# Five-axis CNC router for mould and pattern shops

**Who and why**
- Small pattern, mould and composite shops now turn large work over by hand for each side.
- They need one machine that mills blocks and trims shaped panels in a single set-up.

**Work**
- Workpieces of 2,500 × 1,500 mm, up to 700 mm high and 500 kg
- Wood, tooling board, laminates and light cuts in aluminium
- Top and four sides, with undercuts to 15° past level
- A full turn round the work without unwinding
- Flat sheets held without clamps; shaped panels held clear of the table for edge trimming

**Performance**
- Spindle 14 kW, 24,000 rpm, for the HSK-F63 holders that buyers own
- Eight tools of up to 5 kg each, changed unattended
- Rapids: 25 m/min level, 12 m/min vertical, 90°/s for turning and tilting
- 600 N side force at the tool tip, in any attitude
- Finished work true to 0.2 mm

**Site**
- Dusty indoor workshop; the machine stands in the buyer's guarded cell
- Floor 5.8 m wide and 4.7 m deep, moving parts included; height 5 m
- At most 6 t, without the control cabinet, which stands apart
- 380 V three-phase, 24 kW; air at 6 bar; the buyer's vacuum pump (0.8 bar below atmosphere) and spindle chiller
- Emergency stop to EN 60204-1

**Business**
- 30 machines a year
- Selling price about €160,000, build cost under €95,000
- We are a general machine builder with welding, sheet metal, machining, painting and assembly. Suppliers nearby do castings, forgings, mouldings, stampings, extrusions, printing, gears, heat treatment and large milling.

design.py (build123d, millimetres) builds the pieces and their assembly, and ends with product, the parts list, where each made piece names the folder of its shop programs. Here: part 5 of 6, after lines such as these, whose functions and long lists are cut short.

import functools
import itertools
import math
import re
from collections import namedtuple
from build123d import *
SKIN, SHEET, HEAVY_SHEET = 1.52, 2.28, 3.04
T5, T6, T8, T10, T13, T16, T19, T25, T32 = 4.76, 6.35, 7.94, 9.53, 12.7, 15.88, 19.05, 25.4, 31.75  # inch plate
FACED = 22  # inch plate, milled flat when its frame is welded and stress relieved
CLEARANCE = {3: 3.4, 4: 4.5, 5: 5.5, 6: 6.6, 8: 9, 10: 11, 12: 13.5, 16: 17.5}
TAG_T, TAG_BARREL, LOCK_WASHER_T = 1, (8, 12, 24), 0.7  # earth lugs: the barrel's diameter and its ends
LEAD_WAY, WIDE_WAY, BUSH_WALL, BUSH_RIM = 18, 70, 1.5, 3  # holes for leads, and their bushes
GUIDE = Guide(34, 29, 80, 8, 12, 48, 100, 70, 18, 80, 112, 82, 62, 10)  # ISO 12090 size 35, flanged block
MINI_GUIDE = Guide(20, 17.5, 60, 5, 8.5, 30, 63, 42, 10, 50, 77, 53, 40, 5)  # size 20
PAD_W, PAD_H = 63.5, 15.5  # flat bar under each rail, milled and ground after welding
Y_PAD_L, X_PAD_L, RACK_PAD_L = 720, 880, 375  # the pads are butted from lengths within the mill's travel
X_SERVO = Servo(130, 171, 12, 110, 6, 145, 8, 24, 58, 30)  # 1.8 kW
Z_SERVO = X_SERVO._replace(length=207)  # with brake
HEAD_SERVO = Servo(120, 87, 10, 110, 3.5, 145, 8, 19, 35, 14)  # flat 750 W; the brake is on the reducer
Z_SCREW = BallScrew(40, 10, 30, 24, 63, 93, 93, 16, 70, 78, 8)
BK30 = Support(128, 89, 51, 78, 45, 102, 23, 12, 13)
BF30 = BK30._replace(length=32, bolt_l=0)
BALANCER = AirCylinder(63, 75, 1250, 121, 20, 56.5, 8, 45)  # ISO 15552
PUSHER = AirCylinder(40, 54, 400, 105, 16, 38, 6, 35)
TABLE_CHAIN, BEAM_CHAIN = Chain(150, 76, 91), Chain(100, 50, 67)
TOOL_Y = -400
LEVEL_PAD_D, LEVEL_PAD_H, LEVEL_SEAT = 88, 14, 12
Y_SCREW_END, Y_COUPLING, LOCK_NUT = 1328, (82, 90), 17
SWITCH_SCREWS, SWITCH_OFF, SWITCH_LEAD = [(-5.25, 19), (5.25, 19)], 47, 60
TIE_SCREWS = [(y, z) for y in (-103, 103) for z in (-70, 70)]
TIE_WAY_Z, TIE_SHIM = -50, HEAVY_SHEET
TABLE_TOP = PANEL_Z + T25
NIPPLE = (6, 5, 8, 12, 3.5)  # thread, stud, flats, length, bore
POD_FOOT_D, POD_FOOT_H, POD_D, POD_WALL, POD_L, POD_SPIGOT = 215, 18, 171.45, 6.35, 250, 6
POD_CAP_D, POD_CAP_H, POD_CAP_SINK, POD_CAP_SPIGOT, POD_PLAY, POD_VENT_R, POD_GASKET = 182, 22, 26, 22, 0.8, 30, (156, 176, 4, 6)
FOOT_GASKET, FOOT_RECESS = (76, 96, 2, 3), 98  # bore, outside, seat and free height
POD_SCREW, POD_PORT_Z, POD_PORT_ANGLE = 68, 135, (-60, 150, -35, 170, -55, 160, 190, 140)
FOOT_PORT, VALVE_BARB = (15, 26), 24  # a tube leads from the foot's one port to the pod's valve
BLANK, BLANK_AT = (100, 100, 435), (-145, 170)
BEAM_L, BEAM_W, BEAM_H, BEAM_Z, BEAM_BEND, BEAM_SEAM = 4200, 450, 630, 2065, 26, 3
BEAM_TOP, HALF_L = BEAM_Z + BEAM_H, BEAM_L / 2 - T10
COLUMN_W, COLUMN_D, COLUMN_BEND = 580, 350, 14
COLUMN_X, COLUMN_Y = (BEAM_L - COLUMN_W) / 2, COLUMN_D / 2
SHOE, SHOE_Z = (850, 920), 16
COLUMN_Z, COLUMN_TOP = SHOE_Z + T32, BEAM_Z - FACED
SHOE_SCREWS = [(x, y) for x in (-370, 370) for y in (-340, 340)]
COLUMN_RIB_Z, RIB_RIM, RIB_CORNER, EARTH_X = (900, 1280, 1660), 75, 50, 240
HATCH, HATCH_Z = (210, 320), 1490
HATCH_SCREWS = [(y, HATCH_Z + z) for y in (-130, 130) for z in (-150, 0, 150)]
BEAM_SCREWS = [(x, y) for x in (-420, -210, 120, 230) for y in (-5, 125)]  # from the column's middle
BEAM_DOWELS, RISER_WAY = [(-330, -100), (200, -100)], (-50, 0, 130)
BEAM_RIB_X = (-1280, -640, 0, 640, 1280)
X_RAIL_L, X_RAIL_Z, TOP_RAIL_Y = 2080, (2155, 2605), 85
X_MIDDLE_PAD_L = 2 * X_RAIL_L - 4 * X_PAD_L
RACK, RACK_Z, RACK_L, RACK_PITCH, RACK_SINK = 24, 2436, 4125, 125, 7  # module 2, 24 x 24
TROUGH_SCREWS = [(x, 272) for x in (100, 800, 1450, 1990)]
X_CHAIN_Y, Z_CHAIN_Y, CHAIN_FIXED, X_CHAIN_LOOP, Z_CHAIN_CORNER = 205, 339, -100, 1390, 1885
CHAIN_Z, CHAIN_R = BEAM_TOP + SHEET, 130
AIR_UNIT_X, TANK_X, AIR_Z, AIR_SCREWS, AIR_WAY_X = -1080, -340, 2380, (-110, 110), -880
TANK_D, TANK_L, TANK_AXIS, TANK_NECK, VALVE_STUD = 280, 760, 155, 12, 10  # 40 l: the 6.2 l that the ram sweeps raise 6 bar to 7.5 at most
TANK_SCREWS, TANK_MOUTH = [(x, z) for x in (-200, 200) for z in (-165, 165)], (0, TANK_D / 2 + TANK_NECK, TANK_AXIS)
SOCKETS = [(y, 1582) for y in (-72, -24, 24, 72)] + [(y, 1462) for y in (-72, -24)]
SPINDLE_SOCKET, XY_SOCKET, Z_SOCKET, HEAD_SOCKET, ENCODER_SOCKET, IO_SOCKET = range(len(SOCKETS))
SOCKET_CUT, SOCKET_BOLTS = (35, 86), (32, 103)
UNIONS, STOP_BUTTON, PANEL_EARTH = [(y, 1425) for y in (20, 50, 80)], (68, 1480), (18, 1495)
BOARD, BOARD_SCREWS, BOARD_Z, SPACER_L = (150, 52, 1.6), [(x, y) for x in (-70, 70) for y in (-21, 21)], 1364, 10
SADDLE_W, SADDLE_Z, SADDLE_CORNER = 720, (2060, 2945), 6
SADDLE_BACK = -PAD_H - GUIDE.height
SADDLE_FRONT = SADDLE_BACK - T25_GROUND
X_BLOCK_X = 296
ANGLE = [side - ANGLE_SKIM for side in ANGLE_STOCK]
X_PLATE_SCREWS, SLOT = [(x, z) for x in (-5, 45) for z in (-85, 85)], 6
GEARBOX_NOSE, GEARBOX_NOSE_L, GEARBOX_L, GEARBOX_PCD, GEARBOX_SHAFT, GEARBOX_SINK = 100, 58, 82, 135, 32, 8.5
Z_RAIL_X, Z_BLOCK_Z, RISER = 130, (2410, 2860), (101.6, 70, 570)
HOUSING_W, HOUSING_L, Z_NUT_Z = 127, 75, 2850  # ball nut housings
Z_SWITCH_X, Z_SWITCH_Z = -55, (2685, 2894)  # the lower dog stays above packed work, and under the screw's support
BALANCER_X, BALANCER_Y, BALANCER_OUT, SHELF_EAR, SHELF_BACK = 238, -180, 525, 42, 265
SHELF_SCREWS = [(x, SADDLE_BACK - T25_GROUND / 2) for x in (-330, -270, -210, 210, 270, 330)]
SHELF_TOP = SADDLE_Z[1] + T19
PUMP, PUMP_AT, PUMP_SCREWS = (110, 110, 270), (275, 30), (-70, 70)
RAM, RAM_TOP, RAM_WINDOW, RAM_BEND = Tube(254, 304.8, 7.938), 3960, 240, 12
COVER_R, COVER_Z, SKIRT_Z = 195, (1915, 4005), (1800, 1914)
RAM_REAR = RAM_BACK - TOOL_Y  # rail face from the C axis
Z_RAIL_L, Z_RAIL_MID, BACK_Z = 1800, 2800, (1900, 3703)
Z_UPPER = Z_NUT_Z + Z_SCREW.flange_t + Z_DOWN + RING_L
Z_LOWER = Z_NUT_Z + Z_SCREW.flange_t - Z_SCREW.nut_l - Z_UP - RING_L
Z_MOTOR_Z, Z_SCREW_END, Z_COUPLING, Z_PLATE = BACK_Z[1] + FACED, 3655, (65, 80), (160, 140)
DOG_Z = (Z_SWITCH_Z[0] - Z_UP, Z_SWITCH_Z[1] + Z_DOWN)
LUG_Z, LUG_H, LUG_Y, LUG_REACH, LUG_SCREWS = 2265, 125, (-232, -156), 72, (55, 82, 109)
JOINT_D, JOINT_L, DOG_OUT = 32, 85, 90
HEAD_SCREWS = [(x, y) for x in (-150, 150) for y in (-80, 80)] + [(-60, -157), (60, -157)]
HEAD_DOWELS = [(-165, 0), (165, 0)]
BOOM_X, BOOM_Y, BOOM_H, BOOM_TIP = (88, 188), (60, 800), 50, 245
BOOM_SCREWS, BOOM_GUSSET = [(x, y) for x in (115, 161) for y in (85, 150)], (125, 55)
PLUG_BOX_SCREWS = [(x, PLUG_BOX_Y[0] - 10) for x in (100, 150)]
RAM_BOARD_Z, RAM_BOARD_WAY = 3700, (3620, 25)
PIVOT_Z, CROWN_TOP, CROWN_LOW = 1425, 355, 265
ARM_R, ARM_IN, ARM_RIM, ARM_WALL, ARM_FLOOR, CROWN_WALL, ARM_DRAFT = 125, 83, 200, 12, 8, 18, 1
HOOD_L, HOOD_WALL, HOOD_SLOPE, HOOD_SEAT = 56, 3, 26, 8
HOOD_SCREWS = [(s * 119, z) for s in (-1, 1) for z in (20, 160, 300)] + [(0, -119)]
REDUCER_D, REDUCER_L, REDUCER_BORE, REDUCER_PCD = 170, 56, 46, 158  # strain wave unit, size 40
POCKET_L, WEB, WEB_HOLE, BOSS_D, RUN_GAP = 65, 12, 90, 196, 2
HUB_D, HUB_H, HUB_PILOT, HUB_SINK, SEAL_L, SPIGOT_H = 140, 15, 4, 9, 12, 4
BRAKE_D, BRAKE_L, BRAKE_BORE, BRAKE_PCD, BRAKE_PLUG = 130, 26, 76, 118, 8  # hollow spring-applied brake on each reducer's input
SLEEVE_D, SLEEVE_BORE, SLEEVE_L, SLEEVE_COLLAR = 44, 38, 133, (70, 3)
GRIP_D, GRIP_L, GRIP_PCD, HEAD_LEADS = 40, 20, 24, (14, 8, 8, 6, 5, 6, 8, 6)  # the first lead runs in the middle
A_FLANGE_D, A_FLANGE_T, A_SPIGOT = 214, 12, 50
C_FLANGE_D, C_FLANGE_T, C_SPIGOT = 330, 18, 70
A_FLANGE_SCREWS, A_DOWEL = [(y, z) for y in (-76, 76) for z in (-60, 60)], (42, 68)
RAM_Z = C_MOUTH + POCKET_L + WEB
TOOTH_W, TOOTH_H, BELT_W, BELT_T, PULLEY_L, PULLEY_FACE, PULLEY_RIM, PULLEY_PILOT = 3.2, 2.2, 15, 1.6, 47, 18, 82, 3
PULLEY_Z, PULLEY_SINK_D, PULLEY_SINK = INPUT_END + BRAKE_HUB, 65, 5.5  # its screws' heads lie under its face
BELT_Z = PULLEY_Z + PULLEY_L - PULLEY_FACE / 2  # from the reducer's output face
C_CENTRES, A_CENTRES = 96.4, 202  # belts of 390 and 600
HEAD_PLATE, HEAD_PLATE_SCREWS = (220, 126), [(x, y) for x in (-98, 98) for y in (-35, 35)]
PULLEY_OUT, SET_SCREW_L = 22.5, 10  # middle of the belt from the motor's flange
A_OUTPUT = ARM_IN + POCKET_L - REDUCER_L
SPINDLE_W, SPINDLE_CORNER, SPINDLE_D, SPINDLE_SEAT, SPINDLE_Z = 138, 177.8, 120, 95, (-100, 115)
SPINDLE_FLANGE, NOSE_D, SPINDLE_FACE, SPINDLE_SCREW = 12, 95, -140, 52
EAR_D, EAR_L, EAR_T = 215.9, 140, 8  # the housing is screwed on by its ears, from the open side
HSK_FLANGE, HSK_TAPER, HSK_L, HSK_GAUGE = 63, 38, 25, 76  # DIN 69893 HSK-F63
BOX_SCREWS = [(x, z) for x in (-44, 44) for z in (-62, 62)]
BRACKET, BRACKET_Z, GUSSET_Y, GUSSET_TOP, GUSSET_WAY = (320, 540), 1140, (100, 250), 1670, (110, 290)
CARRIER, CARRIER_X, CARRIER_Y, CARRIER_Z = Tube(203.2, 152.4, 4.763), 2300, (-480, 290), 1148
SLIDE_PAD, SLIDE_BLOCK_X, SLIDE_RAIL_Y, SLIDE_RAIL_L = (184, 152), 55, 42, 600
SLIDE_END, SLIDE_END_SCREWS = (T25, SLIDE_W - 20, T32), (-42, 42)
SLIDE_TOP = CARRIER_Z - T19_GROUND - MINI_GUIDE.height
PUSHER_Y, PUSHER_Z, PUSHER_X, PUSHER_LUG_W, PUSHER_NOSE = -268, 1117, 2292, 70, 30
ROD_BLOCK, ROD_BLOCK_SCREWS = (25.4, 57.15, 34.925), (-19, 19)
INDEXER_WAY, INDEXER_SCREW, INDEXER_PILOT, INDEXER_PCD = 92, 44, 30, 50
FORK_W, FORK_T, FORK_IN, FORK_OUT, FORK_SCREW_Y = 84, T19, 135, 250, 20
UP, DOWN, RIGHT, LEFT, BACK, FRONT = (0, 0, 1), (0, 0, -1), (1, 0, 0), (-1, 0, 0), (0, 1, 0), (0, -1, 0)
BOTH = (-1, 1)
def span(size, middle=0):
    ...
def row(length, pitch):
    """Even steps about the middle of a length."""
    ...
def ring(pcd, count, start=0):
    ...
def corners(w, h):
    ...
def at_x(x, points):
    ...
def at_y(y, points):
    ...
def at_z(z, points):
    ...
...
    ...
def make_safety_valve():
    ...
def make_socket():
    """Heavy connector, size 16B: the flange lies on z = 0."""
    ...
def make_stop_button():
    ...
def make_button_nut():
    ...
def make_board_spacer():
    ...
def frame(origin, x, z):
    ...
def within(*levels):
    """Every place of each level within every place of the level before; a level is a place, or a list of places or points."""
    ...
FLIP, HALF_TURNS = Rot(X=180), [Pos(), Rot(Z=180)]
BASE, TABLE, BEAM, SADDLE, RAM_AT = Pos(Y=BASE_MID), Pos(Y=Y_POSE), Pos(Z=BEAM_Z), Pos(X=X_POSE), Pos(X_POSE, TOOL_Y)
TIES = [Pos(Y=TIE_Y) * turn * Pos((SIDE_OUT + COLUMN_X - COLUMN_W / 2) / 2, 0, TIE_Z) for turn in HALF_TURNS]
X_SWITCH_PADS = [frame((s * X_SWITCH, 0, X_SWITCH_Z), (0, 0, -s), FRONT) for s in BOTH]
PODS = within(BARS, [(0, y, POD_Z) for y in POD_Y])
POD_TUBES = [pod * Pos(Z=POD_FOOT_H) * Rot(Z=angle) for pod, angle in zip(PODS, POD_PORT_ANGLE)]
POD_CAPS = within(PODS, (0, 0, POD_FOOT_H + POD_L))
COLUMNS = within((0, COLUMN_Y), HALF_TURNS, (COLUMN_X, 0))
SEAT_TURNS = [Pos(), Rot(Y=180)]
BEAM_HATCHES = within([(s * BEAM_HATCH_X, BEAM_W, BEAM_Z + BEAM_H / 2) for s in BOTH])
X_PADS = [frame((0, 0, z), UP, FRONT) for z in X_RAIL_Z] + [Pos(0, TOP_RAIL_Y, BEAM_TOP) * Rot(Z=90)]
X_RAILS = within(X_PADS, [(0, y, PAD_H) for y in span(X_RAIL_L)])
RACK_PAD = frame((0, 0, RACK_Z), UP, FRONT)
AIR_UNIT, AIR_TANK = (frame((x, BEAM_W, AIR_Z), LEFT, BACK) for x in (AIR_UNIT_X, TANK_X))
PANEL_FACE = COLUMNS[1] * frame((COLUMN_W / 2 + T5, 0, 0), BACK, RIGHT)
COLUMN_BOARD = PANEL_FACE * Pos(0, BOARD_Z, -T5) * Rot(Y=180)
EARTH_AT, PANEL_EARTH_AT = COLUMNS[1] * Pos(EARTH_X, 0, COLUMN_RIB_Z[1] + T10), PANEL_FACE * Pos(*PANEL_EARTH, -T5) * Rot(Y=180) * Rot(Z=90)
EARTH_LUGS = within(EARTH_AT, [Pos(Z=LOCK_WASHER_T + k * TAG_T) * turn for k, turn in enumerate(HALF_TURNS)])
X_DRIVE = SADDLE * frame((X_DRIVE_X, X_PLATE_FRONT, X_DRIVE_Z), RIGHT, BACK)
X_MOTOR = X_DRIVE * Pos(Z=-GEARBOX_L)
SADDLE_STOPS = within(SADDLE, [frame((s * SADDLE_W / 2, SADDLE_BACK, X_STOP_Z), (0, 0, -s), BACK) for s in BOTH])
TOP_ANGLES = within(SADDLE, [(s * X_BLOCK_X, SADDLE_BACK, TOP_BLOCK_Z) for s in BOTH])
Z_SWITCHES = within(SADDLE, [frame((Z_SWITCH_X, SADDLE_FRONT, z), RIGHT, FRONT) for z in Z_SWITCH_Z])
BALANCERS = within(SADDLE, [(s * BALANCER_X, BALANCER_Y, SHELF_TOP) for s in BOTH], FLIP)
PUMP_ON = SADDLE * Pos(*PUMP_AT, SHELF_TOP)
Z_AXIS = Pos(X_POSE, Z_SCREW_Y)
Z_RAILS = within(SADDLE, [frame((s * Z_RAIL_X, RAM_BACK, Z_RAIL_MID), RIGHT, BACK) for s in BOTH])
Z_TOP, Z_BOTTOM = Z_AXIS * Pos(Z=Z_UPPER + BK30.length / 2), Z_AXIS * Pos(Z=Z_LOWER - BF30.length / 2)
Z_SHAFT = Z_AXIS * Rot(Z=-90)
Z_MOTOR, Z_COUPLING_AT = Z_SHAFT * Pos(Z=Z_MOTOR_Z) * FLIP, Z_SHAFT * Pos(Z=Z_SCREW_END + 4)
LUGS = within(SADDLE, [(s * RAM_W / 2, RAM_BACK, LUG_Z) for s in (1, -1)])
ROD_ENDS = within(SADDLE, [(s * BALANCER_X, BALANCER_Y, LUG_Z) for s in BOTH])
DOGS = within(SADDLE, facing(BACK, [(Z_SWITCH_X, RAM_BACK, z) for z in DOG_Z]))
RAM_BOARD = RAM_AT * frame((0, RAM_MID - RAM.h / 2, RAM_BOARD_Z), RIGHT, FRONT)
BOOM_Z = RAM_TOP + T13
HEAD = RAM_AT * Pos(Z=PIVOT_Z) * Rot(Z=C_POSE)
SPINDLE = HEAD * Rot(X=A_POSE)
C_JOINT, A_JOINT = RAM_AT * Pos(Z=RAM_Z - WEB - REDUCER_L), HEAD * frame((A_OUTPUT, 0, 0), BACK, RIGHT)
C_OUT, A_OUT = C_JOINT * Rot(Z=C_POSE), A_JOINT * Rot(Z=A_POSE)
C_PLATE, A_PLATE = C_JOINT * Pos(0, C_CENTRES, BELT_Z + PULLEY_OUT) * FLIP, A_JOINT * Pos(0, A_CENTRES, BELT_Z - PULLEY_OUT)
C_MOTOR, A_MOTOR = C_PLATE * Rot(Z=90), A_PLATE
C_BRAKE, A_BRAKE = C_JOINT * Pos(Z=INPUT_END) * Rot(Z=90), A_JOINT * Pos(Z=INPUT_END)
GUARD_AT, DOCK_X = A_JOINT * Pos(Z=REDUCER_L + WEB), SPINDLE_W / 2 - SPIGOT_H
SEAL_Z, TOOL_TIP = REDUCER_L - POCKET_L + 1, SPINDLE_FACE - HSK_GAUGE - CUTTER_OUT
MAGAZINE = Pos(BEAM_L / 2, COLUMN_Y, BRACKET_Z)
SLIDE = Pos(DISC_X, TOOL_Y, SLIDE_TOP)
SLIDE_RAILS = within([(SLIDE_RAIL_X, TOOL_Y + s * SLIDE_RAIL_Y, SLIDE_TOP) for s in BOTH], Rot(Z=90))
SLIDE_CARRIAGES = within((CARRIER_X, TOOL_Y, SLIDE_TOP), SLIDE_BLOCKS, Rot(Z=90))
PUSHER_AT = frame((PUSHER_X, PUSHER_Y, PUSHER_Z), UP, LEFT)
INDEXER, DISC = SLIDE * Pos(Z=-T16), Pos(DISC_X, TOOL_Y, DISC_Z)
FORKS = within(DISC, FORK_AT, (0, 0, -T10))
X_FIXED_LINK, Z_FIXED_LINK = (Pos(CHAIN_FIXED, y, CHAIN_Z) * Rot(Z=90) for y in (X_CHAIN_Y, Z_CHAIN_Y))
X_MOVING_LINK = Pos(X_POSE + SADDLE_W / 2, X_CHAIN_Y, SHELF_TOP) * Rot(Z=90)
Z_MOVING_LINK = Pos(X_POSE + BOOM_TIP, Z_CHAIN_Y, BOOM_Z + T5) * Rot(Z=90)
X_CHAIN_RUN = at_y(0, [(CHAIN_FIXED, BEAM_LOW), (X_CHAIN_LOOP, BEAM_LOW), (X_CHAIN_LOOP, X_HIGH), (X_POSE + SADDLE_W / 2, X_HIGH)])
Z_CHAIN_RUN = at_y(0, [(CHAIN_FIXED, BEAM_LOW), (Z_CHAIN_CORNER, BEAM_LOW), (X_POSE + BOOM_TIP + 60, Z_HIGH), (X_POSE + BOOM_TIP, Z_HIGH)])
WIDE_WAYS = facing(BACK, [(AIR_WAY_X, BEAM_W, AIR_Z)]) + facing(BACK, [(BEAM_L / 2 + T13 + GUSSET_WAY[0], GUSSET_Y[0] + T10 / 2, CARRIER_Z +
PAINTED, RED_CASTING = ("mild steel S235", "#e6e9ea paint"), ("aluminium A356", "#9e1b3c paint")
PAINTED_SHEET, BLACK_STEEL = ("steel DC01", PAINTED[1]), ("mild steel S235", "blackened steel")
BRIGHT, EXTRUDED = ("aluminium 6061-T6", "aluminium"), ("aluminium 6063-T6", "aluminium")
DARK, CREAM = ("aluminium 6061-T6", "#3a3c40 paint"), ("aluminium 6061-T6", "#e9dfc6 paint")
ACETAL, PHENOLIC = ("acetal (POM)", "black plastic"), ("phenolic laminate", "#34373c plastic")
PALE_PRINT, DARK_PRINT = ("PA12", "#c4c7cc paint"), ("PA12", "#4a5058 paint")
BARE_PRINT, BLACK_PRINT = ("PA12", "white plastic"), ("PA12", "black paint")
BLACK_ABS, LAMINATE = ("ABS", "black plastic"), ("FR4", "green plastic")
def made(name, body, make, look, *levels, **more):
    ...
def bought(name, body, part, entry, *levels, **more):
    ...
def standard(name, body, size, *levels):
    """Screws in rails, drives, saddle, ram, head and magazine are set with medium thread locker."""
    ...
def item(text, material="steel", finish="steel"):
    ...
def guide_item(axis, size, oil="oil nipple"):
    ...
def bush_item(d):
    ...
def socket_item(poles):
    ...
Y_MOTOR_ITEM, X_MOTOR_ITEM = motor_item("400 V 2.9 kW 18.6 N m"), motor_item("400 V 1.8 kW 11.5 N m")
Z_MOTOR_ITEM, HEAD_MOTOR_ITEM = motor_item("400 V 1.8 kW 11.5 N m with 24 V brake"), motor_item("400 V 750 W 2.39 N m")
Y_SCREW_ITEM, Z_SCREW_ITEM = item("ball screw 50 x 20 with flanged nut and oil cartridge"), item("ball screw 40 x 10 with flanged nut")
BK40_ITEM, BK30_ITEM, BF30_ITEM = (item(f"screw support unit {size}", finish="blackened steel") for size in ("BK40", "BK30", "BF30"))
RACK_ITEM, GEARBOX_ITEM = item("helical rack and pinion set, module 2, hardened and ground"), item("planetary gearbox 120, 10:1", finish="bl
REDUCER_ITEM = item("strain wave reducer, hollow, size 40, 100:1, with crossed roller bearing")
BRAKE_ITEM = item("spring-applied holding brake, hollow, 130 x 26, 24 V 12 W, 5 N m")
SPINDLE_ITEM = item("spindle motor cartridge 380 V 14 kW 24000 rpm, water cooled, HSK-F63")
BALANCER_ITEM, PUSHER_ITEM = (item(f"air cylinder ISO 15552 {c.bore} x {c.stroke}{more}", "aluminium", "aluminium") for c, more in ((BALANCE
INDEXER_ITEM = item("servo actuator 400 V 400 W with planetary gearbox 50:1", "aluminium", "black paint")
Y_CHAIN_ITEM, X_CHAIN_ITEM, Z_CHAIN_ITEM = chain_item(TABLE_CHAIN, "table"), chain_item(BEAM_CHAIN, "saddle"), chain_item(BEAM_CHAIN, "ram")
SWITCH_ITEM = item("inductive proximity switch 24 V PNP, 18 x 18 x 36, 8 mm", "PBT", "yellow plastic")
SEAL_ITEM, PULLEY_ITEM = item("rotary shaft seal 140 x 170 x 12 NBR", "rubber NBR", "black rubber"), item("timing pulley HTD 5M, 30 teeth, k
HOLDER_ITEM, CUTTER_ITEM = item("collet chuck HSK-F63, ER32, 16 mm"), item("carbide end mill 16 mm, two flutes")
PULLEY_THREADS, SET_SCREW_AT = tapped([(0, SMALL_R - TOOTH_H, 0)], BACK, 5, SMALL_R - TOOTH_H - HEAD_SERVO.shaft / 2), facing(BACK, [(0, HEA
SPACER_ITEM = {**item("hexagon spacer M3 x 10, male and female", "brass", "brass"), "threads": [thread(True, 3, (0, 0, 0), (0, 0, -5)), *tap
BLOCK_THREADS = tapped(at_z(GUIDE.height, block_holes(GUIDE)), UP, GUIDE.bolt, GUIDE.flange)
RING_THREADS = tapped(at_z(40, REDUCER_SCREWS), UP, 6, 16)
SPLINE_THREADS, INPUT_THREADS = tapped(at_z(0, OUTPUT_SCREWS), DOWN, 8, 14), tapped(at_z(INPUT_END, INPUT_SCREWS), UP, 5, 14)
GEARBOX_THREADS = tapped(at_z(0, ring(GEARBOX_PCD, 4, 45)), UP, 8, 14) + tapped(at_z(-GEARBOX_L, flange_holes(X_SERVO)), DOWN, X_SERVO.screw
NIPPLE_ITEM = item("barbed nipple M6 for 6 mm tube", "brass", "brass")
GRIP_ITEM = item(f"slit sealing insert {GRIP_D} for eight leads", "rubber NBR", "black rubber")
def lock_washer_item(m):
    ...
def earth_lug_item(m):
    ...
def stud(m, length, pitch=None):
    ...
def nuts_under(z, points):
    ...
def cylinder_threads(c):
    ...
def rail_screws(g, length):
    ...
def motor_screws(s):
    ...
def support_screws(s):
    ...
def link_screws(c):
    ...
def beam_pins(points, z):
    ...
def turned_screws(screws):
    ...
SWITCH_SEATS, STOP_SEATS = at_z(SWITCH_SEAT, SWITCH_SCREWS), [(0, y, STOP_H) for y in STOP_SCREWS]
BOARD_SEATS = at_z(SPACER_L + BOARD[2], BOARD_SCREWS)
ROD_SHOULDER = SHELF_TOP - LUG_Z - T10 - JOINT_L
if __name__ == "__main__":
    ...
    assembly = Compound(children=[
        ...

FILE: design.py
        *made("Pod foot", "table", make_pod_foot, CREAM, PODS),  # Pod foot
        *bought("Foot gasket", "table", make_gasket(*FOOT_GASKET), item("foam ring 76 x 96 x 3, self-adhesive", "EPDM foam", "black rubber"), PODS, (0, 0, FOOT_GASKET[2]), FLIP),  # Foot gasket
        *bought("Foot nipple", "table", make_fitting(*NIPPLE), NIPPLE_ITEM, PODS, (*FOOT_PORT, POD_FOOT_H + POD_SPIGOT), threads=stud(*NIPPLE[:2])),  # Foot nipple
        *made("Pod jaw", "table", make_pod_jaw, BRIGHT, PODS, HALF_TURNS),  # Pod jaw
        *standard("Jaw screw", "table", "ISO4762 M8x35", PODS, at_z(POD_FOOT_H, corners(2 * POD_SCREW, 2 * POD_SCREW))),  # Jaw screw
        *made("Pod tube", "table", make_pod_tube, CREAM, POD_TUBES),  # Pod tube
        *made("Pod cap", "table", make_pod_cap, DARK, POD_CAPS),  # Pod cap
        *standard("Pod tie screw", "table", "ISO4762 M12x260", POD_CAPS, (0, 0, POD_CAP_H - POD_CAP_SINK)),  # Pod tie screw
        *bought("Pod gasket", "table", make_gasket(*POD_GASKET), item("foam ring 156 x 176 x 6, self-adhesive", "EPDM foam", "black rubber"), POD_CAPS, (0, 0, POD_CAP_H - POD_GASKET[2])),  # Pod gasket
        *bought("Vent valve", "table", make_vent_valve(), item("toggle valve 3/2 for vacuum, shuts and vents, M10 x 1, with barb", "brass", "black plastic"), POD_TUBES, facing(RIGHT, [(POD_D / 2, 0, POD_PORT_Z)]), threads=stud(10, 6, 1)),  # Vent valve
        *bought("Blank", "table", make_blank(), item("hardwood blank 100 x 100 x 435", "beech", "walnut"), TABLE, (*BLANK_AT, TABLE_TOP), prop=True),  # Blank

        *made("Column shoe", "frame", make_column_shoe, PAINTED, COLUMNS, (0, 0, SHOE_Z), threads=tapped(at_z(T32, SHOE_SCREWS), UP, 24, T32)),  # Column shoe
        *made("Column front", "frame", make_column_front, PAINTED, COLUMNS),  # Column front
        *made("Column back", "frame", make_column_back, PAINTED, COLUMNS),  # Column back
        *made("Column outer", "frame", make_column_outer, PAINTED, COLUMNS),  # Column outer
        *made("Column inner", "frame", make_column_inner, PAINTED, COLUMNS),  # Column inner
        *made("Column rib", "frame", make_column_rib, PAINTED, COLUMNS, [(0, 0, z) for z in COLUMN_RIB_Z]),  # Column rib
        *made("Column cap", "frame", make_column_cap, PAINTED, (COLUMN_X, COLUMN_Y, COLUMN_TOP)),  # Column cap
        *made("Left column cap", "frame", make_left_column_cap, PAINTED, (-COLUMN_X, COLUMN_Y, COLUMN_TOP)),  # Left column cap
        *made("Column tie pad", "frame", make_tie_pad, PAINTED, TIES, (TIE_L / 2 + TIE_SHIM + 1.5 * T19, 0)),  # Column tie pad
        *bought("Earth washer", "frame", make_lock_washer(6), lock_washer_item(6), EARTH_AT),  # Earth washer
        *bought("Earth lug", "frame", make_earth_lug(6), earth_lug_item(6), EARTH_LUGS),  # Earth lug
        *standard("Earth screw", "frame", "ISO4762 M6x12", EARTH_AT, (0, 0, LOCK_WASHER_T + 2 * TAG_T)),  # Earth screw
        *standard("Column levelling screw", "frame", "ISO4017 M24x200", COLUMNS, at_z(LEVEL_SEAT + 200, SHOE_SCREWS)),  # Column levelling screw
        *standard("Column lock nut", "frame", "ISO4032 M24", COLUMNS, at_z(COLUMN_Z, SHOE_SCREWS)),  # Column lock nut
        *made("Tie", "frame", make_tie, PAINTED, TIES),  # Tie
        *made("Tie flange", "frame", make_tie_flange, PAINTED, TIES, HALF_TURNS, (-(TIE_L + T19) / 2, 0)),  # Tie flange
        *made("Tie shim", "frame", make_tie_shim, PAINTED_SHEET, TIES, HALF_TURNS, (-(TIE_L + TIE_SHIM) / 2 - T19, 0)),  # Tie shim
        *standard("Tie screw", "frame", "ISO4762 M16x40", TIES, HALF_TURNS, facing(RIGHT, at_x(-TIE_L / 2, TIE_SCREWS))),  # Tie screw
        *made("Connector panel", "frame", make_connector_panel, PAINTED, COLUMNS[1], (COLUMN_W / 2, 0, HATCH_Z)),  # Connector panel
        *standard("Connector panel screw", "frame", "ISO7380 M8x16", PANEL_FACE, HATCH_SCREWS),  # Connector panel screw
        *standard("Panel earth screw", "frame", "ISO4762 M5x16", PANEL_FACE, PANEL_EARTH),  # Panel earth screw
        *bought("Panel earth washer", "frame", make_lock_washer(5), lock_washer_item(5), PANEL_EARTH_AT),  # Panel earth washer
        *bought("Panel earth lug", "frame", make_earth_lug(5), earth_lug_item(5), PANEL_EARTH_AT, (0, 0, LOCK_WASHER_T)),  # Panel earth lug
        *standard("Panel earth nut", "frame", "ISO7040 M5", PANEL_EARTH_AT, (0, 0, LOCK_WASHER_T + TAG_T)),  # Panel earth nut
        *bought("Socket", "frame", make_socket(), socket_item("690 V, 6 x 40 A and 36 x 10 A"), PANEL_FACE, SOCKETS[:HEAD_SOCKET], grams=260),  # Socket
        *bought("Head socket", "frame", make_socket(), socket_item("500 V, 16 x 16 A"), PANEL_FACE, SOCKETS[HEAD_SOCKET], grams=260),  # Head socket
        *bought("Signal socket", "frame", make_socket(), socket_item("250 V, 72 x 10 A"), PANEL_FACE, SOCKETS[ENCODER_SOCKET:], grams=260),  # Signal socket
        *standard("Socket screw", "frame", "ISO4762 M4x10", PANEL_FACE, SOCKETS, at_z(4, corners(*SOCKET_BOLTS))),  # Socket screw
        *bought("Union", "frame", make_fitting(12, 8, 17, 20, 8), item("bulkhead push-in union M12 x 1 for 8 mm tube", "brass", "nickel"), PANEL_FACE, UNIONS, threads=stud(12, 8, 1)),  # Union
        *bought("Stop button", "frame", make_stop_button(), item("emergency stop button 22 mm, 24 V, two NC contacts", "PA6", "red plastic"), PANEL_FACE, STOP_BUTTON, threads=stud(22, 14, 1)),  # Stop button
        *bought("Stop button nut", "frame", make_button_nut(), item("panel nut M22 x 1", "PA6", "black plastic"), PANEL_FACE, (*STOP_BUTTON, -T5), FLIP, threads=[thread(False, 22, (0, 0, 0), (0, 0, 6), 1)]),  # Stop button nut
        *bought("Column spacer", "frame", make_board_spacer(), SPACER_ITEM, COLUMN_BOARD, BOARD_SCREWS),  # Column spacer
        *made("Column board", "frame", make_sensor_board, LAMINATE, COLUMN_BOARD, (0, 0, SPACER_L)),  # Column board
        *standard("Column board screw", "frame", "ISO4762 M3x6", COLUMN_BOARD, BOARD_SEATS),  # Column board screw

        *made("Beam floor", "frame", make_beam_floor, PAINTED, BEAM),  # Beam floor
        *made("Beam foot", "frame", make_beam_foot, PAINTED, (COLUMN_X, COLUMN_Y, BEAM_Z)),  # Beam foot
        *made("Left beam foot", "frame", make_left_beam_foot, PAINTED, (-COLUMN_X, COLUMN_Y, BEAM_Z)),  # Left beam foot
        *made("Beam rib", "frame", make_beam_rib, PAINTED, BEAM, [(x, BEAM_W / 2, (BEAM_H + BEAM_SEAM) / 2) for x in BEAM_RIB_X]),  # Beam rib
        *made("Right beam shell", "frame", make_right_beam_shell, PAINTED, BEAM),  # Right beam shell
        *made("Left beam shell", "frame", make_left_beam_shell, PAINTED, BEAM),  # Left beam shell
        *made("Right beam back", "frame", make_right_beam_back, PAINTED, BEAM, (0, BEAM_W)),  # Right beam back
        *made("Left beam back", "frame", make_left_beam_back, PAINTED, BEAM, (0, BEAM_W)),  # Left beam back
        *made("Beam end", "frame", make_beam_end, PAINTED, BEAM, [(x, 0) for x in span(BEAM_L - T10)]),  # Beam end
        *made("X rail pad", "frame", make_x_rail_pad, PAINTED, X_PADS, [(0, y + math.copysign(X_MIDDLE_PAD_L / 2, y)) for y in row(4 * X_PAD_L, X_PAD_L)]),  # X rail pad
        *made("X middle pad", "frame", make_x_middle_pad, PAINTED, X_PADS),  # X middle pad
        *made("Rack pad", "frame", make_rack_pad, PAINTED, RACK_PAD, [(0, y) for y in row(RACK_L, RACK_PAD_L)]),  # Rack pad
        *made("Beam switch pad", "frame", make_switch_pad, PAINTED, X_SWITCH_PADS),  # Beam switch pad
        *bought("Beam bush", "frame", make_bush(LEAD_WAY, T10), bush_item(LEAD_WAY), X_SWITCH_PADS, (0, SWITCH_LEAD)),  # Beam bush
        *bought("Wide bush", "frame", make_bush(WIDE_WAY, T10), bush_item(WIDE_WAY), WIDE_WAYS),  # Wide bush
        *standard("Beam dowel", "frame", "ISO2338 12x40", beam_pins(BEAM_DOWELS, COLUMN_TOP + 2)),  # Beam dowel
        *standard("Beam screw", "frame", "ISO4762 M16x40", beam_pins(BEAM_SCREWS, BEAM_Z + FACED)),  # Beam screw
        *made("Beam hatch", "frame", make_beam_hatch, PAINTED_SHEET, BEAM_HATCHES),  # Beam hatch
        *standard("Beam hatch screw", "frame", "ISO7380 M6x10", BEAM_HATCHES, facing(BACK, at_y(SHEET, BEAM_HATCH_SCREWS))),  # Beam hatch screw
        *bought("X rail", "frame", make_rail(GUIDE, X_RAIL_L), item(f"linear guide rail size 35 x {X_RAIL_L}"), X_RAILS),  # X rail
        *standard("X rail screw", "frame", "ISO4762 M8x30", X_RAILS, rail_screws(GUIDE, X_RAIL_L)),  # X rail screw
        *bought("Rack", "frame", make_rack(), RACK_ITEM, RACK_PAD, (0, 0, PAD_H)),  # Rack
        *standard("Rack screw", "frame", "ISO4762 M6x30", RACK_PAD, [(0, y, PAD_H + RACK - RACK_SINK) for y in row(RACK_L, RACK_PITCH)]),  # Rack screw
        *made("Trough", "frame", make_trough, PAINTED_SHEET, (0, 0, BEAM_TOP)),  # Trough
        *standard("Trough screw", "frame", "ISO7380 M6x10", at_z(CHAIN_Z, TROUGH_SCREWS)),  # Trough screw
        *bought("Air unit", "frame", make_air_unit(), item("air service unit: filter, two relieving regulators, check valve, 24 V dump valve, three 24 V valves, pressure switch", "aluminium", "grey paint"), AIR_UNIT, grams=2400),  # Air unit
        *bought("Air tank", "frame", make_air_tank(), item("air reservoir 40 l, 11 bar", finish="blue paint"), AIR_TANK, grams=16000, threads=[thread(False, 12, TANK_MOUTH, Vector(TANK_MOUTH) - Vector(BACK) * (VALVE_STUD + 4), 1.5)]),  # Air tank
        *bought("Safety valve", "frame", make_safety_valve(), item("air safety valve, 8 bar, M12 x 1.5", "brass", "brass"), AIR_TANK, facing(BACK, [TANK_MOUTH]), threads=stud(12, VALVE_STUD, 1.5)),  # Safety valve
        *standard("Air screw", "frame", "ISO4762 M8x16", within(AIR_UNIT, [(x, 0, 5) for x in AIR_SCREWS]) + within(AIR_TANK, at_z(5, TANK_SCREWS))),  # Air screw

        *bought("X block", "saddle", make_guide_block(GUIDE, GUIDE.bolt), guide_item("X", 35), SADDLE, X_PADS, [(0, s * X_BLOCK_X, PAD_H) for s in BOTH], threads=BLOCK_THREADS),  # X block
        *made("Saddle", "saddle", make_saddle, PAINTED, SADDLE, (0, SADDLE_BACK, SADDLE_Z[0])),  # Saddle
        *standard("X block screw", "saddle", "ISO4762 M10x40", SADDLE, facing(FRONT, at_y(SADDLE_FRONT, X_BLOCK_SCREWS + TOP_SCREWS))),  # X block screw
        *made("Saddle stop", "saddle", make_stop_block, PAINTED, SADDLE_STOPS),  # Saddle stop
        *standard("Saddle stop screw", "saddle", "ISO4762 M8x60", SADDLE_STOPS, STOP_SEATS),  # Saddle stop screw
        *made("Top angle", "saddle", make_top_angle, PAINTED, TOP_ANGLES),  # Top angle
        *standard("Top block screw", "saddle", "ISO4762 M10x35", TOP_ANGLES, at_z(ANGLE[2], TOP_BLOCK_SCREWS)),  # Top block screw
        *made("X motor plate", "saddle", make_x_motor_plate, BLACK_STEEL, X_DRIVE),  # X motor plate
        *standard("X plate screw", "saddle", "ISO4762 M10x35", X_DRIVE, facing(DOWN, at_z(0, X_PLATE_SCREWS))),  # X plate screw
        *bought("X gearbox", "saddle", make_gearbox(), GEARBOX_ITEM, X_DRIVE, threads=GEARBOX_THREADS, grams=5200),  # X gearbox
        *bought("X gearbox output", "X pinion", make_gearbox_output(), GEARBOX_ITEM, X_DRIVE, finish="steel"),  # X gearbox output
        *bought("X gearbox input", "X rotor", make_gearbox_input(), GEARBOX_ITEM, X_DRIVE, finish="steel"),  # X gearbox input
        *standard("X gearbox screw", "saddle", "ISO4762 M8x20", X_DRIVE, at_z(T16 - GEARBOX_SINK, ring(GEARBOX_PCD, 4, 45))),  # X gearbox screw
        *bought("Pinion", "X pinion", make_pinion(), RACK_ITEM, X_DRIVE, (0, 0, PINION_Z)),  # Pinion
        *bought("X motor", "saddle", make_servo(X_SERVO), X_MOTOR_ITEM, X_MOTOR, grams=5800),  # X motor
        *bought("X rotor", "X rotor", make_servo_rotor(X_SERVO), X_MOTOR_ITEM, X_MOTOR, material="steel", finish="steel", grams=2800),  # X rotor
        *standard("X motor screw", "saddle", "ISO4762 M8x30", X_MOTOR, motor_screws(X_SERVO)),  # X motor screw
        *made("Riser", "saddle", make_riser, DARK, SADDLE, [(s * Z_RAIL_X, SADDLE_FRONT, RISER_Z) for s in BOTH]),  # Riser
        *bought("Z block", "saddle", make_guide_block(GUIDE, GUIDE.bolt), guide_item("Z", 35), Z_RAILS, [(0, Z_RAIL_MID - z) for z in Z_BLOCK_Z], threads=BLOCK_THREADS),  # Z block
        *standard("Z block screw", "saddle", "ISO4762 M10x110", SADDLE, facing(BACK, at_y(SADDLE_BACK, Z_BLOCK_SCREWS))),  # Z block screw
        *made("Z nut housing", "saddle", make_z_nut_housing, BLACK_STEEL, Z_AXIS, (0, 0, Z_NUT_Z)),  # Z nut housing
        *standard("Z housing screw", "saddle", "ISO4762 M10x45", SADDLE, facing(BACK, at_y(SADDLE_BACK, Z_HOUSING_SCREWS))),  # Z housing screw
        *bought("Z ball nut", "saddle", make_ball_nut(Z_SCREW), Z_SCREW_ITEM, Z_AXIS, (0, 0, Z_NUT_Z)),  # Z ball nut
        *standard("Z nut screw", "saddle", "ISO4762 M8x35", Z_AXIS, at_z(Z_NUT_Z + Z_SCREW.flange_t, nut_holes(Z_SCREW))),  # Z nut screw
        *bought("Z switch", "saddle", make_switch(), SWITCH_ITEM, Z_SWITCHES, grams=60),  # Z switch
        *standard("Z switch screw", "saddle", "ISO4762 M3x20", Z_SWITCHES, SWITCH_SEATS),  # Z switch screw
        *made("Shelf", "saddle", make_shelf, PAINTED, SADDLE, (0, 0, SADDLE_Z[1])),  # Shelf
        *standard("Shelf screw", "saddle", "ISO4762 M10x35", SADDLE, at_z(SHELF_TOP, SHELF_SCREWS)),  # Shelf screw
        *bought("Balance cylinder", "saddle", make_air_cylinder(BALANCER), BALANCER_ITEM, BALANCERS, threads=cylinder_threads(BALANCER)),  # Balance cylinder
        *bought("Balance rod", "ram", make_piston_rod(BALANCER, BALANCER_OUT, ROD_SHOULDER, 16, 25), BALANCER_ITEM, BALANCERS, material="steel", finish="chrome", threads=[thread(True, 16, (0, 0, ROD_SHOULDER), (0, 0, ROD_SHOULDER + 25), 1.5)]),  # Balance rod
        *standard("Balance cylinder screw", "saddle", "ISO4762 M8x35", BALANCERS, at_z(T19, corners(BALANCER.bolt, BALANCER.bolt))),  # Balance cylinder screw

        *bought("Oil pump", "saddle", make_oil_pump(), item("automatic oil pump 24 V 30 W, 2 l, with level switch and eleven metered outlets", "PC", "#d9c48a plastic"), PUMP_ON, grams=3200),  # Oil pump
        *standard("Oil pump screw", "saddle", "ISO4762 M6x20", PUMP_ON, [(0, y, 6) for y in PUMP_SCREWS]),  # Oil pump screw
        *bought("X chain", "saddle", make_chain(BEAM_CHAIN, X_CHAIN_RUN, BACK, CHAIN_R), X_CHAIN_ITEM, (0, X_CHAIN_Y), flexible=True, grams=4200),  # X chain
        *bought("X fixed link", "frame", make_end_link(BEAM_CHAIN), X_CHAIN_ITEM, X_FIXED_LINK),  # X fixed link
        *bought("X moving link", "saddle", make_end_link(BEAM_CHAIN), X_CHAIN_ITEM, X_MOVING_LINK),  # X moving link
        *standard("Fixed link screw", "frame", "ISO4762 M5x16", [X_FIXED_LINK, Z_FIXED_LINK], link_screws(BEAM_CHAIN)),  # Fixed link screw
        *standard("X moving link screw", "saddle", "ISO4762 M5x16", X_MOVING_LINK, link_screws(BEAM_CHAIN)),  # X moving link screw

        *made("Ram tube", "ram", make_ram_tube, PAINTED, RAM_AT, (0, 0, RAM_TUBE_Z)),  # Ram tube
        *made("Ram cheek", "ram", make_ram_cheek, PAINTED, RAM_AT, (0, 0, RAM_FOOT + RAM_WINDOW / 2), SEAT_TURNS),  # Ram cheek
        *bought("Ram bush", "ram", make_bush(RAM_BOARD_WAY[1], RAM.wall), bush_item(RAM_BOARD_WAY[1]), RAM_BOARD, (0, RAM_BOARD_WAY[0] - RAM_BOARD_Z)),  # Ram bush
        *made("Ram back", "ram", make_ram_back, PAINTED, RAM_AT, (0, RAM_REAR, BACK_Z[0]), threads=tapped([(Z_SWITCH_X, 0, DOG_Z[0] - BACK_Z[0])], BACK, 10, PAD_H)),  # Ram back
        *made("Upper ram back", "ram", make_upper_ram_back, PAINTED, RAM_AT, (0, RAM_REAR, Z_RAIL_MID), threads=tapped([(Z_SWITCH_X, 0, DOG_Z[1] - Z_RAIL_MID)], BACK, 10, PAD_H)),  # Upper ram back
        *made("Ram flange", "ram", make_ram_flange, PAINTED, RAM_AT, (0, 0, RAM_Z)),  # Ram flange
        *made("Ram lid", "ram", make_ram_lid, PAINTED, RAM_AT, (0, 0, RAM_TOP)),  # Ram lid
        *made("Z motor plate", "ram", make_z_motor_plate, PAINTED, Z_AXIS, (0, 0, Z_MOTOR_Z)),  # Z motor plate
        *bought("Z rail", "ram", make_rail(GUIDE, Z_RAIL_L), item(f"linear guide rail size 35 x {Z_RAIL_L}"), Z_RAILS),  # Z rail
        *standard("Z rail screw", "ram", "ISO4762 M8x30", Z_RAILS, rail_screws(GUIDE, Z_RAIL_L)),  # Z rail screw
        *bought("Z ball screw", "Z screw", make_ball_screw(Z_SCREW, Z_LOWER - BF30.length - 3, Z_LOWER, Z_UPPER, Z_UPPER + BK30.length + LOCK_NUT, Z_SCREW_END), Z_SCREW_ITEM, Z_SHAFT),  # Z ball screw
        *bought("Z upper support", "ram", make_support(BK30, Z_SCREW.journal), BK30_ITEM, Z_TOP),  # Z upper support
        *bought("Z upper bearing", "Z screw", make_support_bearing(BK30, Z_SCREW.journal), BK30_ITEM, Z_TOP),  # Z upper bearing
        *bought("Z lower support", "ram", make_support(BF30, Z_SCREW.journal), BF30_ITEM, Z_BOTTOM),  # Z lower support
        *bought("Z lower bearing", "Z screw", make_support_bearing(BF30, Z_SCREW.journal), BF30_ITEM, Z_BOTTOM),  # Z lower bearing
        *standard("Z support screw", "ram", "ISO4762 M12x80", within(Z_TOP, support_screws(BK30)) + within(Z_BOTTOM, support_screws(BF30))),  # Z support screw
        *bought("Ring buffer", "ram", make_ring_buffer(), item("polyurethane ring buffer 44 x 62 x 40", "TPU", "black rubber"), Z_AXIS, [Pos(Z=Z_LOWER), Pos(Z=Z_UPPER) * FLIP]),  # Ring buffer
        *bought("Z coupling", "Z screw", make_coupling(Z_COUPLING, Z_SCREW.end, Z_SERVO.shaft), item("bellows coupling 65 x 80, 24/24 keyed", "aluminium", "aluminium"), Z_COUPLING_AT, threads=clamp_threads(Z_COUPLING)),  # Z coupling
        *standard("Z clamp screw", "Z screw", "ISO4762 M6x20", Z_COUPLING_AT, facing(BACK, clamp_seats(Z_COUPLING))),  # Z clamp screw
        *bought("Z motor", "ram", make_servo(Z_SERVO), Z_MOTOR_ITEM, Z_MOTOR, grams=7800),  # Z motor
        *bought("Z rotor", "Z screw", make_servo_rotor(Z_SERVO), Z_MOTOR_ITEM, Z_MOTOR, material="steel", finish="steel", grams=3200),  # Z rotor
        *standard("Z motor screw", "ram", "ISO4762 M8x30", Z_MOTOR, motor_screws(Z_SERVO)),  # Z motor screw
        *standard("Dog", "ram", "ISO4017 M10x100", DOGS, (0, 0, DOG_OUT)),  # Dog
        *standard("Dog nut", "ram", "ISO4032 M10", DOGS),  # Dog nut
        *made("Right rod lug", "ram", make_right_rod_lug, PAINTED, LUGS[0]),  # Right rod lug
        *made("Left rod lug", "ram", make_left_rod_lug, PAINTED, LUGS[1]),  # Left rod lug
        *standard("Lug screw", "ram", "ISO4762 M8x25", [lug * place for lug, s in zip(LUGS, (1, -1)) for place in facing((s, 0, 0), [(s * T10, -PAD_H / 2, z) for z in LUG_SCREWS])]),  # Lug screw
        *bought("Floating joint", "ram", make_floating_joint(), item("floating rod joint M16 x 1.5"), ROD_ENDS, (0, 0, T10), threads=[thread(False, 16, (0, 0, JOINT_L), (0, 0, JOINT_L - 30), 1.5), *tapped([(0, 0, 0)], DOWN, 12, 20)]),  # Floating joint
        *standard("Floating joint screw", "ram", "ISO4762 M12x25", ROD_ENDS, FLIP),  # Floating joint screw
        *bought("Ram spacer", "ram", make_board_spacer(), SPACER_ITEM, RAM_BOARD, BOARD_SCREWS),  # Ram spacer
        *made("Ram board", "ram", make_sensor_board, LAMINATE, RAM_BOARD, (0, 0, SPACER_L)),  # Ram board
        *standard("Ram board screw", "ram", "ISO4762 M3x6", RAM_BOARD, BOARD_SEATS),  # Ram board screw
        *made("Ram cover", "ram", make_ram_cover, PAINTED_SHEET, RAM_AT, (0, 0, COVER_Z[0])),  # Ram cover
        *made("Ram skirt", "ram", make_ram_skirt, PAINTED_SHEET, RAM_AT, (0, 0, SKIRT_Z[0])),  # Ram skirt
        *standard("Ram cover screw", "ram", "ISO7380 M5x10", RAM_AT, turned_screws(RAM_COVER_SCREWS + SKIRT_SCREWS)),  # Ram cover screw
        *made("Boom", "ram", make_boom, PAINTED, RAM_AT, (0, 0, BOOM_Z)),  # Boom
        *made("Boom gusset", "ram", make_boom_gusset, PAINTED, RAM_AT, (BOOM_TIP, BOOM_Y[1], BOOM_Z)),  # Boom gusset
        *made("Plug box", "ram", make_plug_box, BLACK_PRINT, RAM_AT, (0, 0, BOOM_Z)),  # Plug box
        *standard("Plug box screw", "ram", "ISO4762 M5x16", RAM_AT, at_z(BOOM_Z + HOOD_SEAT, PLUG_BOX_SCREWS)),  # Plug box screw
        *standard("Boom screw", "ram", "ISO4762 M8x16", RAM_AT, at_z(BOOM_Z + T5, BOOM_SCREWS)),  # Boom screw
        *bought("Z chain", "ram", make_chain(BEAM_CHAIN, Z_CHAIN_RUN, BACK, CHAIN_R), Z_CHAIN_ITEM, (0, Z_CHAIN_Y), flexible=True, grams=5800),  # Z chain
        *bought("Z fixed link", "frame", make_end_link(BEAM_CHAIN), Z_CHAIN_ITEM, Z_FIXED_LINK),  # Z fixed link
        *bought("Z moving link", "ram", make_end_link(BEAM_CHAIN), Z_CHAIN_ITEM, Z_MOVING_LINK),  # Z moving link
        *standard("Z moving link screw", "ram", "ISO4762 M5x16", Z_MOVING_LINK, link_screws(BEAM_CHAIN)),  # Z moving link screw
        *standard("Boom nut", "ram", "ISO7040 M5", RAM_AT, nuts_under(BOOM_Z, BOOM_LINK_SCREWS)),  # Boom nut

        *made("C housing", "ram", make_c_housing, DARK, RAM_AT, (0, 0, RAM_Z)),  # C housing
        *standard("Head dowel", "ram", "ISO2338 10x35", RAM_AT, at_z(RAM_Z - 20, HEAD_DOWELS)),  # Head dowel
        *standard("Head screw", "ram", "ISO4762 M12x40", RAM_AT, at_z(RAM_FOOT, HEAD_SCREWS)),  # Head screw
        *made("C flange", "arm", make_c_flange, DARK, C_OUT),  # C flange
        *standard("C output screw", "arm", "ISO4762 M8x30", C_OUT, facing(DOWN, at_z(HUB_FOOT - C_FLANGE_T + HUB_SINK, OUTPUT_SCREWS))),  # C output screw
        *made("Motor post", "ram", make_motor_post, BRIGHT, C_PLATE, at_z(T10, HEAD_PLATE_SCREWS)),  # Motor post
        *standard("C plate screw", "ram", "ISO4762 M8x85", C_PLATE, facing(DOWN, at_z(0, HEAD_PLATE_SCREWS))),  # C plate screw
        *bought("C roller ring", "ram", make_roller_ring(), REDUCER_ITEM, C_JOINT, threads=RING_THREADS),  # C roller ring
        *bought("C flexspline", "ram", make_flexspline(), REDUCER_ITEM, C_JOINT),  # C flexspline
        *bought("C circular spline", "arm", make_circular_spline(), REDUCER_ITEM, C_OUT, threads=SPLINE_THREADS),  # C circular spline
        *bought("C wave generator", "C input", make_wave_generator(), REDUCER_ITEM, C_JOINT, threads=INPUT_THREADS),  # C wave generator
        *standard("C reducer screw", "ram", "ISO4762 M6x40", C_JOINT, at_z(REDUCER_L + WEB, REDUCER_SCREWS)),  # C reducer screw
        *bought("C seal", "ram", make_lip_seal(), SEAL_ITEM, C_JOINT, (0, 0, SEAL_Z)),  # C seal
        *made("C sleeve", "arm", make_cable_sleeve, ACETAL, C_OUT),  # C sleeve
        *bought("C grip", "arm", make_cable_grip(), GRIP_ITEM, C_OUT, (0, 0, SLEEVE_L - SLEEVE_COLLAR[1] - 1)),  # C grip
        *bought("C brake", "ram", make_brake(), BRAKE_ITEM, C_BRAKE, grams=1100),  # C brake
        *bought("C brake disc", "C input", make_brake_disc(), BRAKE_ITEM, C_BRAKE, grams=180),  # C brake disc
        *standard("C brake screw", "ram", "ISO4762 M5x35", C_JOINT, at_z(REDUCER_L + WEB + BRAKE_L, BRAKE_SCREWS)),  # C brake screw
        *made("C input pulley", "C input", make_input_pulley, BRIGHT, C_JOINT, (0, 0, PULLEY_Z)),  # C input pulley
        *standard("C pulley screw", "C input", "ISO4762 M5x60", C_JOINT, at_z(PULLEY_Z + PULLEY_L - PULLEY_SINK, INPUT_SCREWS)),  # C pulley screw
        *made("C motor plate", "ram", make_head_motor_plate, BRIGHT, C_PLATE),  # C motor plate
        *bought("C motor", "ram", make_servo(HEAD_SERVO), HEAD_MOTOR_ITEM, C_MOTOR, grams=2900),  # C motor
        *bought("C rotor", "C rotor", make_servo_rotor(HEAD_SERVO), HEAD_MOTOR_ITEM, C_MOTOR, material="steel", finish="steel", grams=1300),  # C rotor
        *standard("C motor screw", "ram", "ISO4762 M8x20", C_MOTOR, motor_screws(HEAD_SERVO)),  # C motor screw
        *bought("C motor pulley", "C rotor", make_motor_pulley(), PULLEY_ITEM, C_MOTOR, (0, 0, PULLEY_OUT), threads=PULLEY_THREADS),  # C motor pulley
        *standard("C set screw", "C rotor", f"ISO4026 M5x{SET_SCREW_L}", C_MOTOR, SET_SCREW_AT),  # C set screw
        *bought("C belt", "ram", make_belt(C_CENTRES), item("timing belt HTD 390-5M-15", "rubber CR", "black rubber"), C_JOINT, (0, 0, BELT_Z)),  # C belt

        *made("Arm", "arm", make_arm, RED_CASTING, HEAD),  # Arm
        *standard("Crown dowel", "arm", "ISO2338 8x24", HEAD, (*CROWN_DOWEL, CROWN_TOP - 10)),  # Crown dowel
        *standard("Crown screw", "arm", "ISO4762 M8x25", C_OUT, at_z(HUB_FOOT - HUB_SINK, CROWN_SCREWS)),  # Crown screw
        *made("A flange", "cradle", make_a_flange, DARK, A_OUT),  # A flange
        *standard("A output screw", "cradle", "ISO4762 M8x25", A_OUT, facing(DOWN, at_z(HUB_FOOT - A_FLANGE_T + HUB_SINK, OUTPUT_SCREWS))),  # A output screw
        *standard("A plate screw", "arm", "ISO4762 M8x25", A_PLATE, at_z(T10, HEAD_PLATE_SCREWS)),  # A plate screw
        *bought("A roller ring", "arm", make_roller_ring(), REDUCER_ITEM, A_JOINT, threads=RING_THREADS),  # A roller ring
        *bought("A flexspline", "arm", make_flexspline(), REDUCER_ITEM, A_JOINT),  # A flexspline
        *bought("A circular spline", "cradle", make_circular_spline(), REDUCER_ITEM, A_OUT, threads=SPLINE_THREADS),  # A circular spline
        *bought("A wave generator", "A input", make_wave_generator(), REDUCER_ITEM, A_JOINT, threads=INPUT_THREADS),  # A wave generator
        *standard("A reducer screw", "arm", "ISO4762 M6x40", A_JOINT, at_z(REDUCER_L + WEB, REDUCER_SCREWS)),  # A reducer screw
        *bought("A seal", "arm", make_lip_seal(), SEAL_ITEM, A_JOINT, (0, 0, SEAL_Z)),  # A seal
        *made("A sleeve", "cradle", make_cable_sleeve, ACETAL, A_OUT),  # A sleeve
        *bought("A grip", "cradle", make_cable_grip(), GRIP_ITEM, HEAD, frame((A_OUTPUT + GRIP_L, 0, 0), BACK, RIGHT)),  # A grip
        *bought("A brake", "arm", make_brake(), BRAKE_ITEM, A_BRAKE, grams=1100),  # A brake
        *bought("A brake disc", "A input", make_brake_disc(), BRAKE_ITEM, A_BRAKE, grams=180),  # A brake disc
        *standard("A brake screw", "arm", "ISO4762 M5x35", A_JOINT, at_z(REDUCER_L + WEB + BRAKE_L, BRAKE_SCREWS)),  # A brake screw
        *made("A input pulley", "A input", make_input_pulley, BRIGHT, A_JOINT, (0, 0, PULLEY_Z)),  # A input pulley
        *standard("A pulley screw", "A input", "ISO4762 M5x60", A_JOINT, at_z(PULLEY_Z + PULLEY_L - PULLEY_SINK, INPUT_SCREWS)),  # A pulley screw
        *made("A motor plate", "arm", make_head_motor_plate, BRIGHT, A_PLATE),  # A motor plate
        *bought("A motor", "arm", make_servo(HEAD_SERVO), HEAD_MOTOR_ITEM, A_MOTOR, grams=2900),  # A motor
        *bought("A rotor", "A rotor", make_servo_rotor(HEAD_SERVO), HEAD_MOTOR_ITEM, A_MOTOR, material="steel", finish="steel", grams=1300),  # A rotor
        *standard("A motor screw", "arm", "ISO4762 M8x20", A_MOTOR, motor_screws(HEAD_SERVO)),  # A motor screw
        *bought("A motor pulley", "A rotor", make_motor_pulley(), PULLEY_ITEM, A_MOTOR, (0, 0, PULLEY_OUT), threads=PULLEY_THREADS),  # A motor pulley
        *standard("A set screw", "A rotor", f"ISO4026 M5x{SET_SCREW_L}", A_MOTOR, SET_SCREW_AT),  # A set screw
        *bought("A belt", "arm", make_belt(A_CENTRES), item("timing belt HTD 600-5M-15", "rubber CR", "black rubber"), A_JOINT, (0, 0, BELT_Z)),  # A belt
        *made("Belt guard", "arm", make_belt_guard, BARE_PRINT, GUARD_AT),  # Belt guard
        *standard("Guard screw", "arm", "ISO4762 M5x16", GUARD_AT, at_z(HOOD_SEAT, GUARD_SCREWS)),  # Guard screw
        *made("Arm hood", "arm", make_arm_hood, PALE_PRINT, HEAD, (ARM_RIM, 0)),  # Arm hood
        *standard("Hood screw", "arm", "ISO4762 M5x20", HEAD, facing(RIGHT, at_x(ARM_RIM + HOOD_SEAT, HOOD_SCREWS))),  # Hood screw

        *made("Spindle housing", "cradle", make_spindle_housing, DARK, SPINDLE),  # Spindle housing
        *standard("A dowel", "cradle", "ISO2338 5x16", SPINDLE, facing(RIGHT, at_x(SPINDLE_W / 2 - 8, [A_DOWEL]))),  # A dowel
        *standard("A flange screw", "cradle", "ISO4762 M6x20", SPINDLE, facing(LEFT, at_x(SPINDLE_W / 2 - EAR_T, A_FLANGE_SCREWS))),  # A flange screw
        *bought("Spindle plug", "cradle", make_spindle_plug(), item("docking plug of the spindle, keyed: 500 V 3 x 35 A and earth, 12 signal poles, two water and two air couplings", "PPS", "black plastic"), SPINDLE, frame((DOCK_X, 0, 0), BACK, RIGHT), grams=90),  # Spindle plug
        *bought("Spindle case", "cradle", make_spindle_case(), SPINDLE_ITEM, SPINDLE),  # Spindle case
        *bought("Spindle stator", "cradle", make_spindle_stator(), SPINDLE_ITEM, SPINDLE, finish="copper"),  # Spindle stator
        *bought("Front bearings", "cradle", make_spindle_bearings(50, 80, 16), SPINDLE_ITEM, SPINDLE, (0, 0, FRONT_BEARINGS)),  # Front bearings
        *bought("Rear bearings", "cradle", make_spindle_bearings(35, 56, 12), SPINDLE_ITEM, SPINDLE, (0, 0, REAR_BEARINGS)),  # Rear bearings
        *bought("Spindle shaft", "spindle", make_spindle_shaft(), SPINDLE_ITEM, SPINDLE),  # Spindle shaft
        *bought("Drawbar", "spindle", make_drawbar(), SPINDLE_ITEM, SPINDLE),  # Drawbar
        *standard("Spindle screw", "cradle", "ISO4762 M8x30", SPINDLE, facing(DOWN, at_z(SPINDLE_Z[0] - SPINDLE_FLANGE, SPINDLE_SCREWS))),  # Spindle screw
        *made("Spindle lid", "cradle", make_spindle_lid, DARK, SPINDLE, (0, 0, SPINDLE_Z[1])),  # Spindle lid
        *standard("Spindle lid screw", "cradle", "ISO4762 M5x16", SPINDLE, at_z(SPINDLE_Z[1] + T5, SPINDLE_SCREWS)),  # Spindle lid screw
        *made("Sensor box", "cradle", make_sensor_box, DARK_PRINT, SPINDLE, (0, -SPINDLE_W / 2)),  # Sensor box
        *standard("Sensor box screw", "cradle", "ISO4762 M5x16", SPINDLE, facing(FRONT, at_y(-SPINDLE_W / 2 - HOOD_SEAT, BOX_SCREWS))),  # Sensor box screw
        *bought("Tool holder", "spindle", make_tool_holder(), HOLDER_ITEM, SPINDLE, (0, 0, SPINDLE_FACE)),  # Tool holder
        *bought("Cutter", "spindle", make_cutter(), CUTTER_ITEM, SPINDLE, (0, 0, SPINDLE_FACE - HSK_GAUGE)),  # Cutter

        *made("Magazine plate", "frame", make_magazine_plate, PAINTED, MAGAZINE),  # Magazine plate
        *standard("Magazine screw", "frame", "ISO4762 M8x25", facing(RIGHT, at_x(BEAM_L / 2 + T13, shifted(HATCH_SCREWS, COLUMN_Y, 0)))),  # Magazine screw
        *made("Magazine gusset", "frame", make_magazine_gusset, PAINTED, [(BEAM_L / 2 + T13, y, CARRIER_Z) for y in GUSSET_Y]),  # Magazine gusset
        *made("Carrier", "frame", make_carrier, PAINTED, (CARRIER_X, CARRIER_Y[0], CARRIER_Z + CARRIER.h / 2)),  # Carrier
        *made("Carrier cap", "frame", make_carrier_cap, PAINTED, [(CARRIER_X, y + s * T5 / 2, CARRIER_Z + CARRIER.h / 2) for y, s in zip(CARRIER_Y, BOTH)]),  # Carrier cap
        *made("Slide pad", "frame", make_slide_pad, PAINTED, (CARRIER_X, TOOL_Y, CARRIER_Z)),  # Slide pad
        *made("Pusher lug", "frame", make_pusher_lug, PAINTED, (PUSHER_X, PUSHER_Y, PUSHER_Z)),  # Pusher lug
        *bought("Slide block", "frame", make_guide_block(MINI_GUIDE, CLEARANCE[MINI_GUIDE.bolt]), guide_item("magazine", 20, "grease nipple"), SLIDE_CARRIAGES),  # Slide block
        *standard("Slide block screw", "frame", "ISO4762 M5x25", SLIDE_CARRIAGES, facing(DOWN, at_z(MINI_GUIDE.height - MINI_GUIDE.flange, block_holes(MINI_GUIDE)))),  # Slide block screw
        *bought("Pusher", "frame", make_air_cylinder(PUSHER), PUSHER_ITEM, PUSHER_AT, threads=cylinder_threads(PUSHER)),  # Pusher
        *bought("Pusher rod", "slide", make_piston_rod(PUSHER, 0, PUSHER_NOSE, 12, 24), PUSHER_ITEM, PUSHER_AT, material="steel", finish="chrome", threads=[thread(True, 12, (0, 0, PUSHER_NOSE), (0, 0, PUSHER_NOSE + 24), 1.25)]),  # Pusher rod
        *standard("Pusher screw", "frame", "ISO4762 M6x30", PUSHER_AT, at_z(T16, corners(PUSHER.bolt, PUSHER.bolt))),  # Pusher screw
        *made("Rod block", "slide", make_rod_block, BRIGHT, (ROD_BLOCK_X, PUSHER_Y, SLIDE_TOP)),  # Rod block
        *standard("Rod block screw", "slide", "ISO4762 M6x25", facing(DOWN, [(ROD_BLOCK_X, PUSHER_Y + y, SLIDE_TOP - T16) for y in ROD_BLOCK_SCREWS])),  # Rod block screw
        *made("Magazine slide", "slide", make_magazine_slide, PAINTED, SLIDE),  # Magazine slide
        *bought("Slide rail", "slide", make_rail(MINI_GUIDE, SLIDE_RAIL_L), item(f"linear guide rail size 20 x {SLIDE_RAIL_L}"), SLIDE_RAILS),  # Slide rail
        *standard("Slide rail screw", "slide", "ISO4762 M5x20", SLIDE_RAILS, rail_screws(MINI_GUIDE, SLIDE_RAIL_L)),  # Slide rail screw
        *made("Slide end", "slide", make_slide_end, BLACK_STEEL, (SLIDE_END_X, TOOL_Y, SLIDE_TOP)),  # Slide end
        *standard("Slide end screw", "slide", "ISO4762 M6x25", facing(DOWN, [(SLIDE_END_X, TOOL_Y + y, SLIDE_TOP - T16) for y in SLIDE_END_SCREWS])),  # Slide end screw
        *bought("Indexer", "slide", make_indexer(), INDEXER_ITEM, INDEXER, grams=4200),  # Indexer
        *bought("Indexer output", "disc", make_indexer_output(), INDEXER_ITEM, INDEXER, material="steel", finish="steel", threads=tapped(at_z(-INDEXER_DROP, ring(INDEXER_PCD, 4, 45)), DOWN, 6, 14)),  # Indexer output
        *standard("Indexer screw", "slide", "ISO4762 M6x25", INDEXER, facing(DOWN, at_z(-10, corners(2 * INDEXER_SCREW, 2 * INDEXER_SCREW)))),  # Indexer screw
        *made("Tool disc", "disc", make_tool_disc, DARK, DISC),  # Tool disc
        *standard("Disc screw", "disc", "ISO4762 M6x20", DISC, facing(DOWN, at_z(-T10, ring(INDEXER_PCD, 4, 45)))),  # Disc screw
        *made("Tool fork", "disc", make_tool_fork, ACETAL, FORKS),  # Tool fork
        *standard("Fork washer", "disc", "ISO7089 M6", FORKS, facing(DOWN, at_z(-FORK_T, FORK_SCREWS))),  # Fork washer
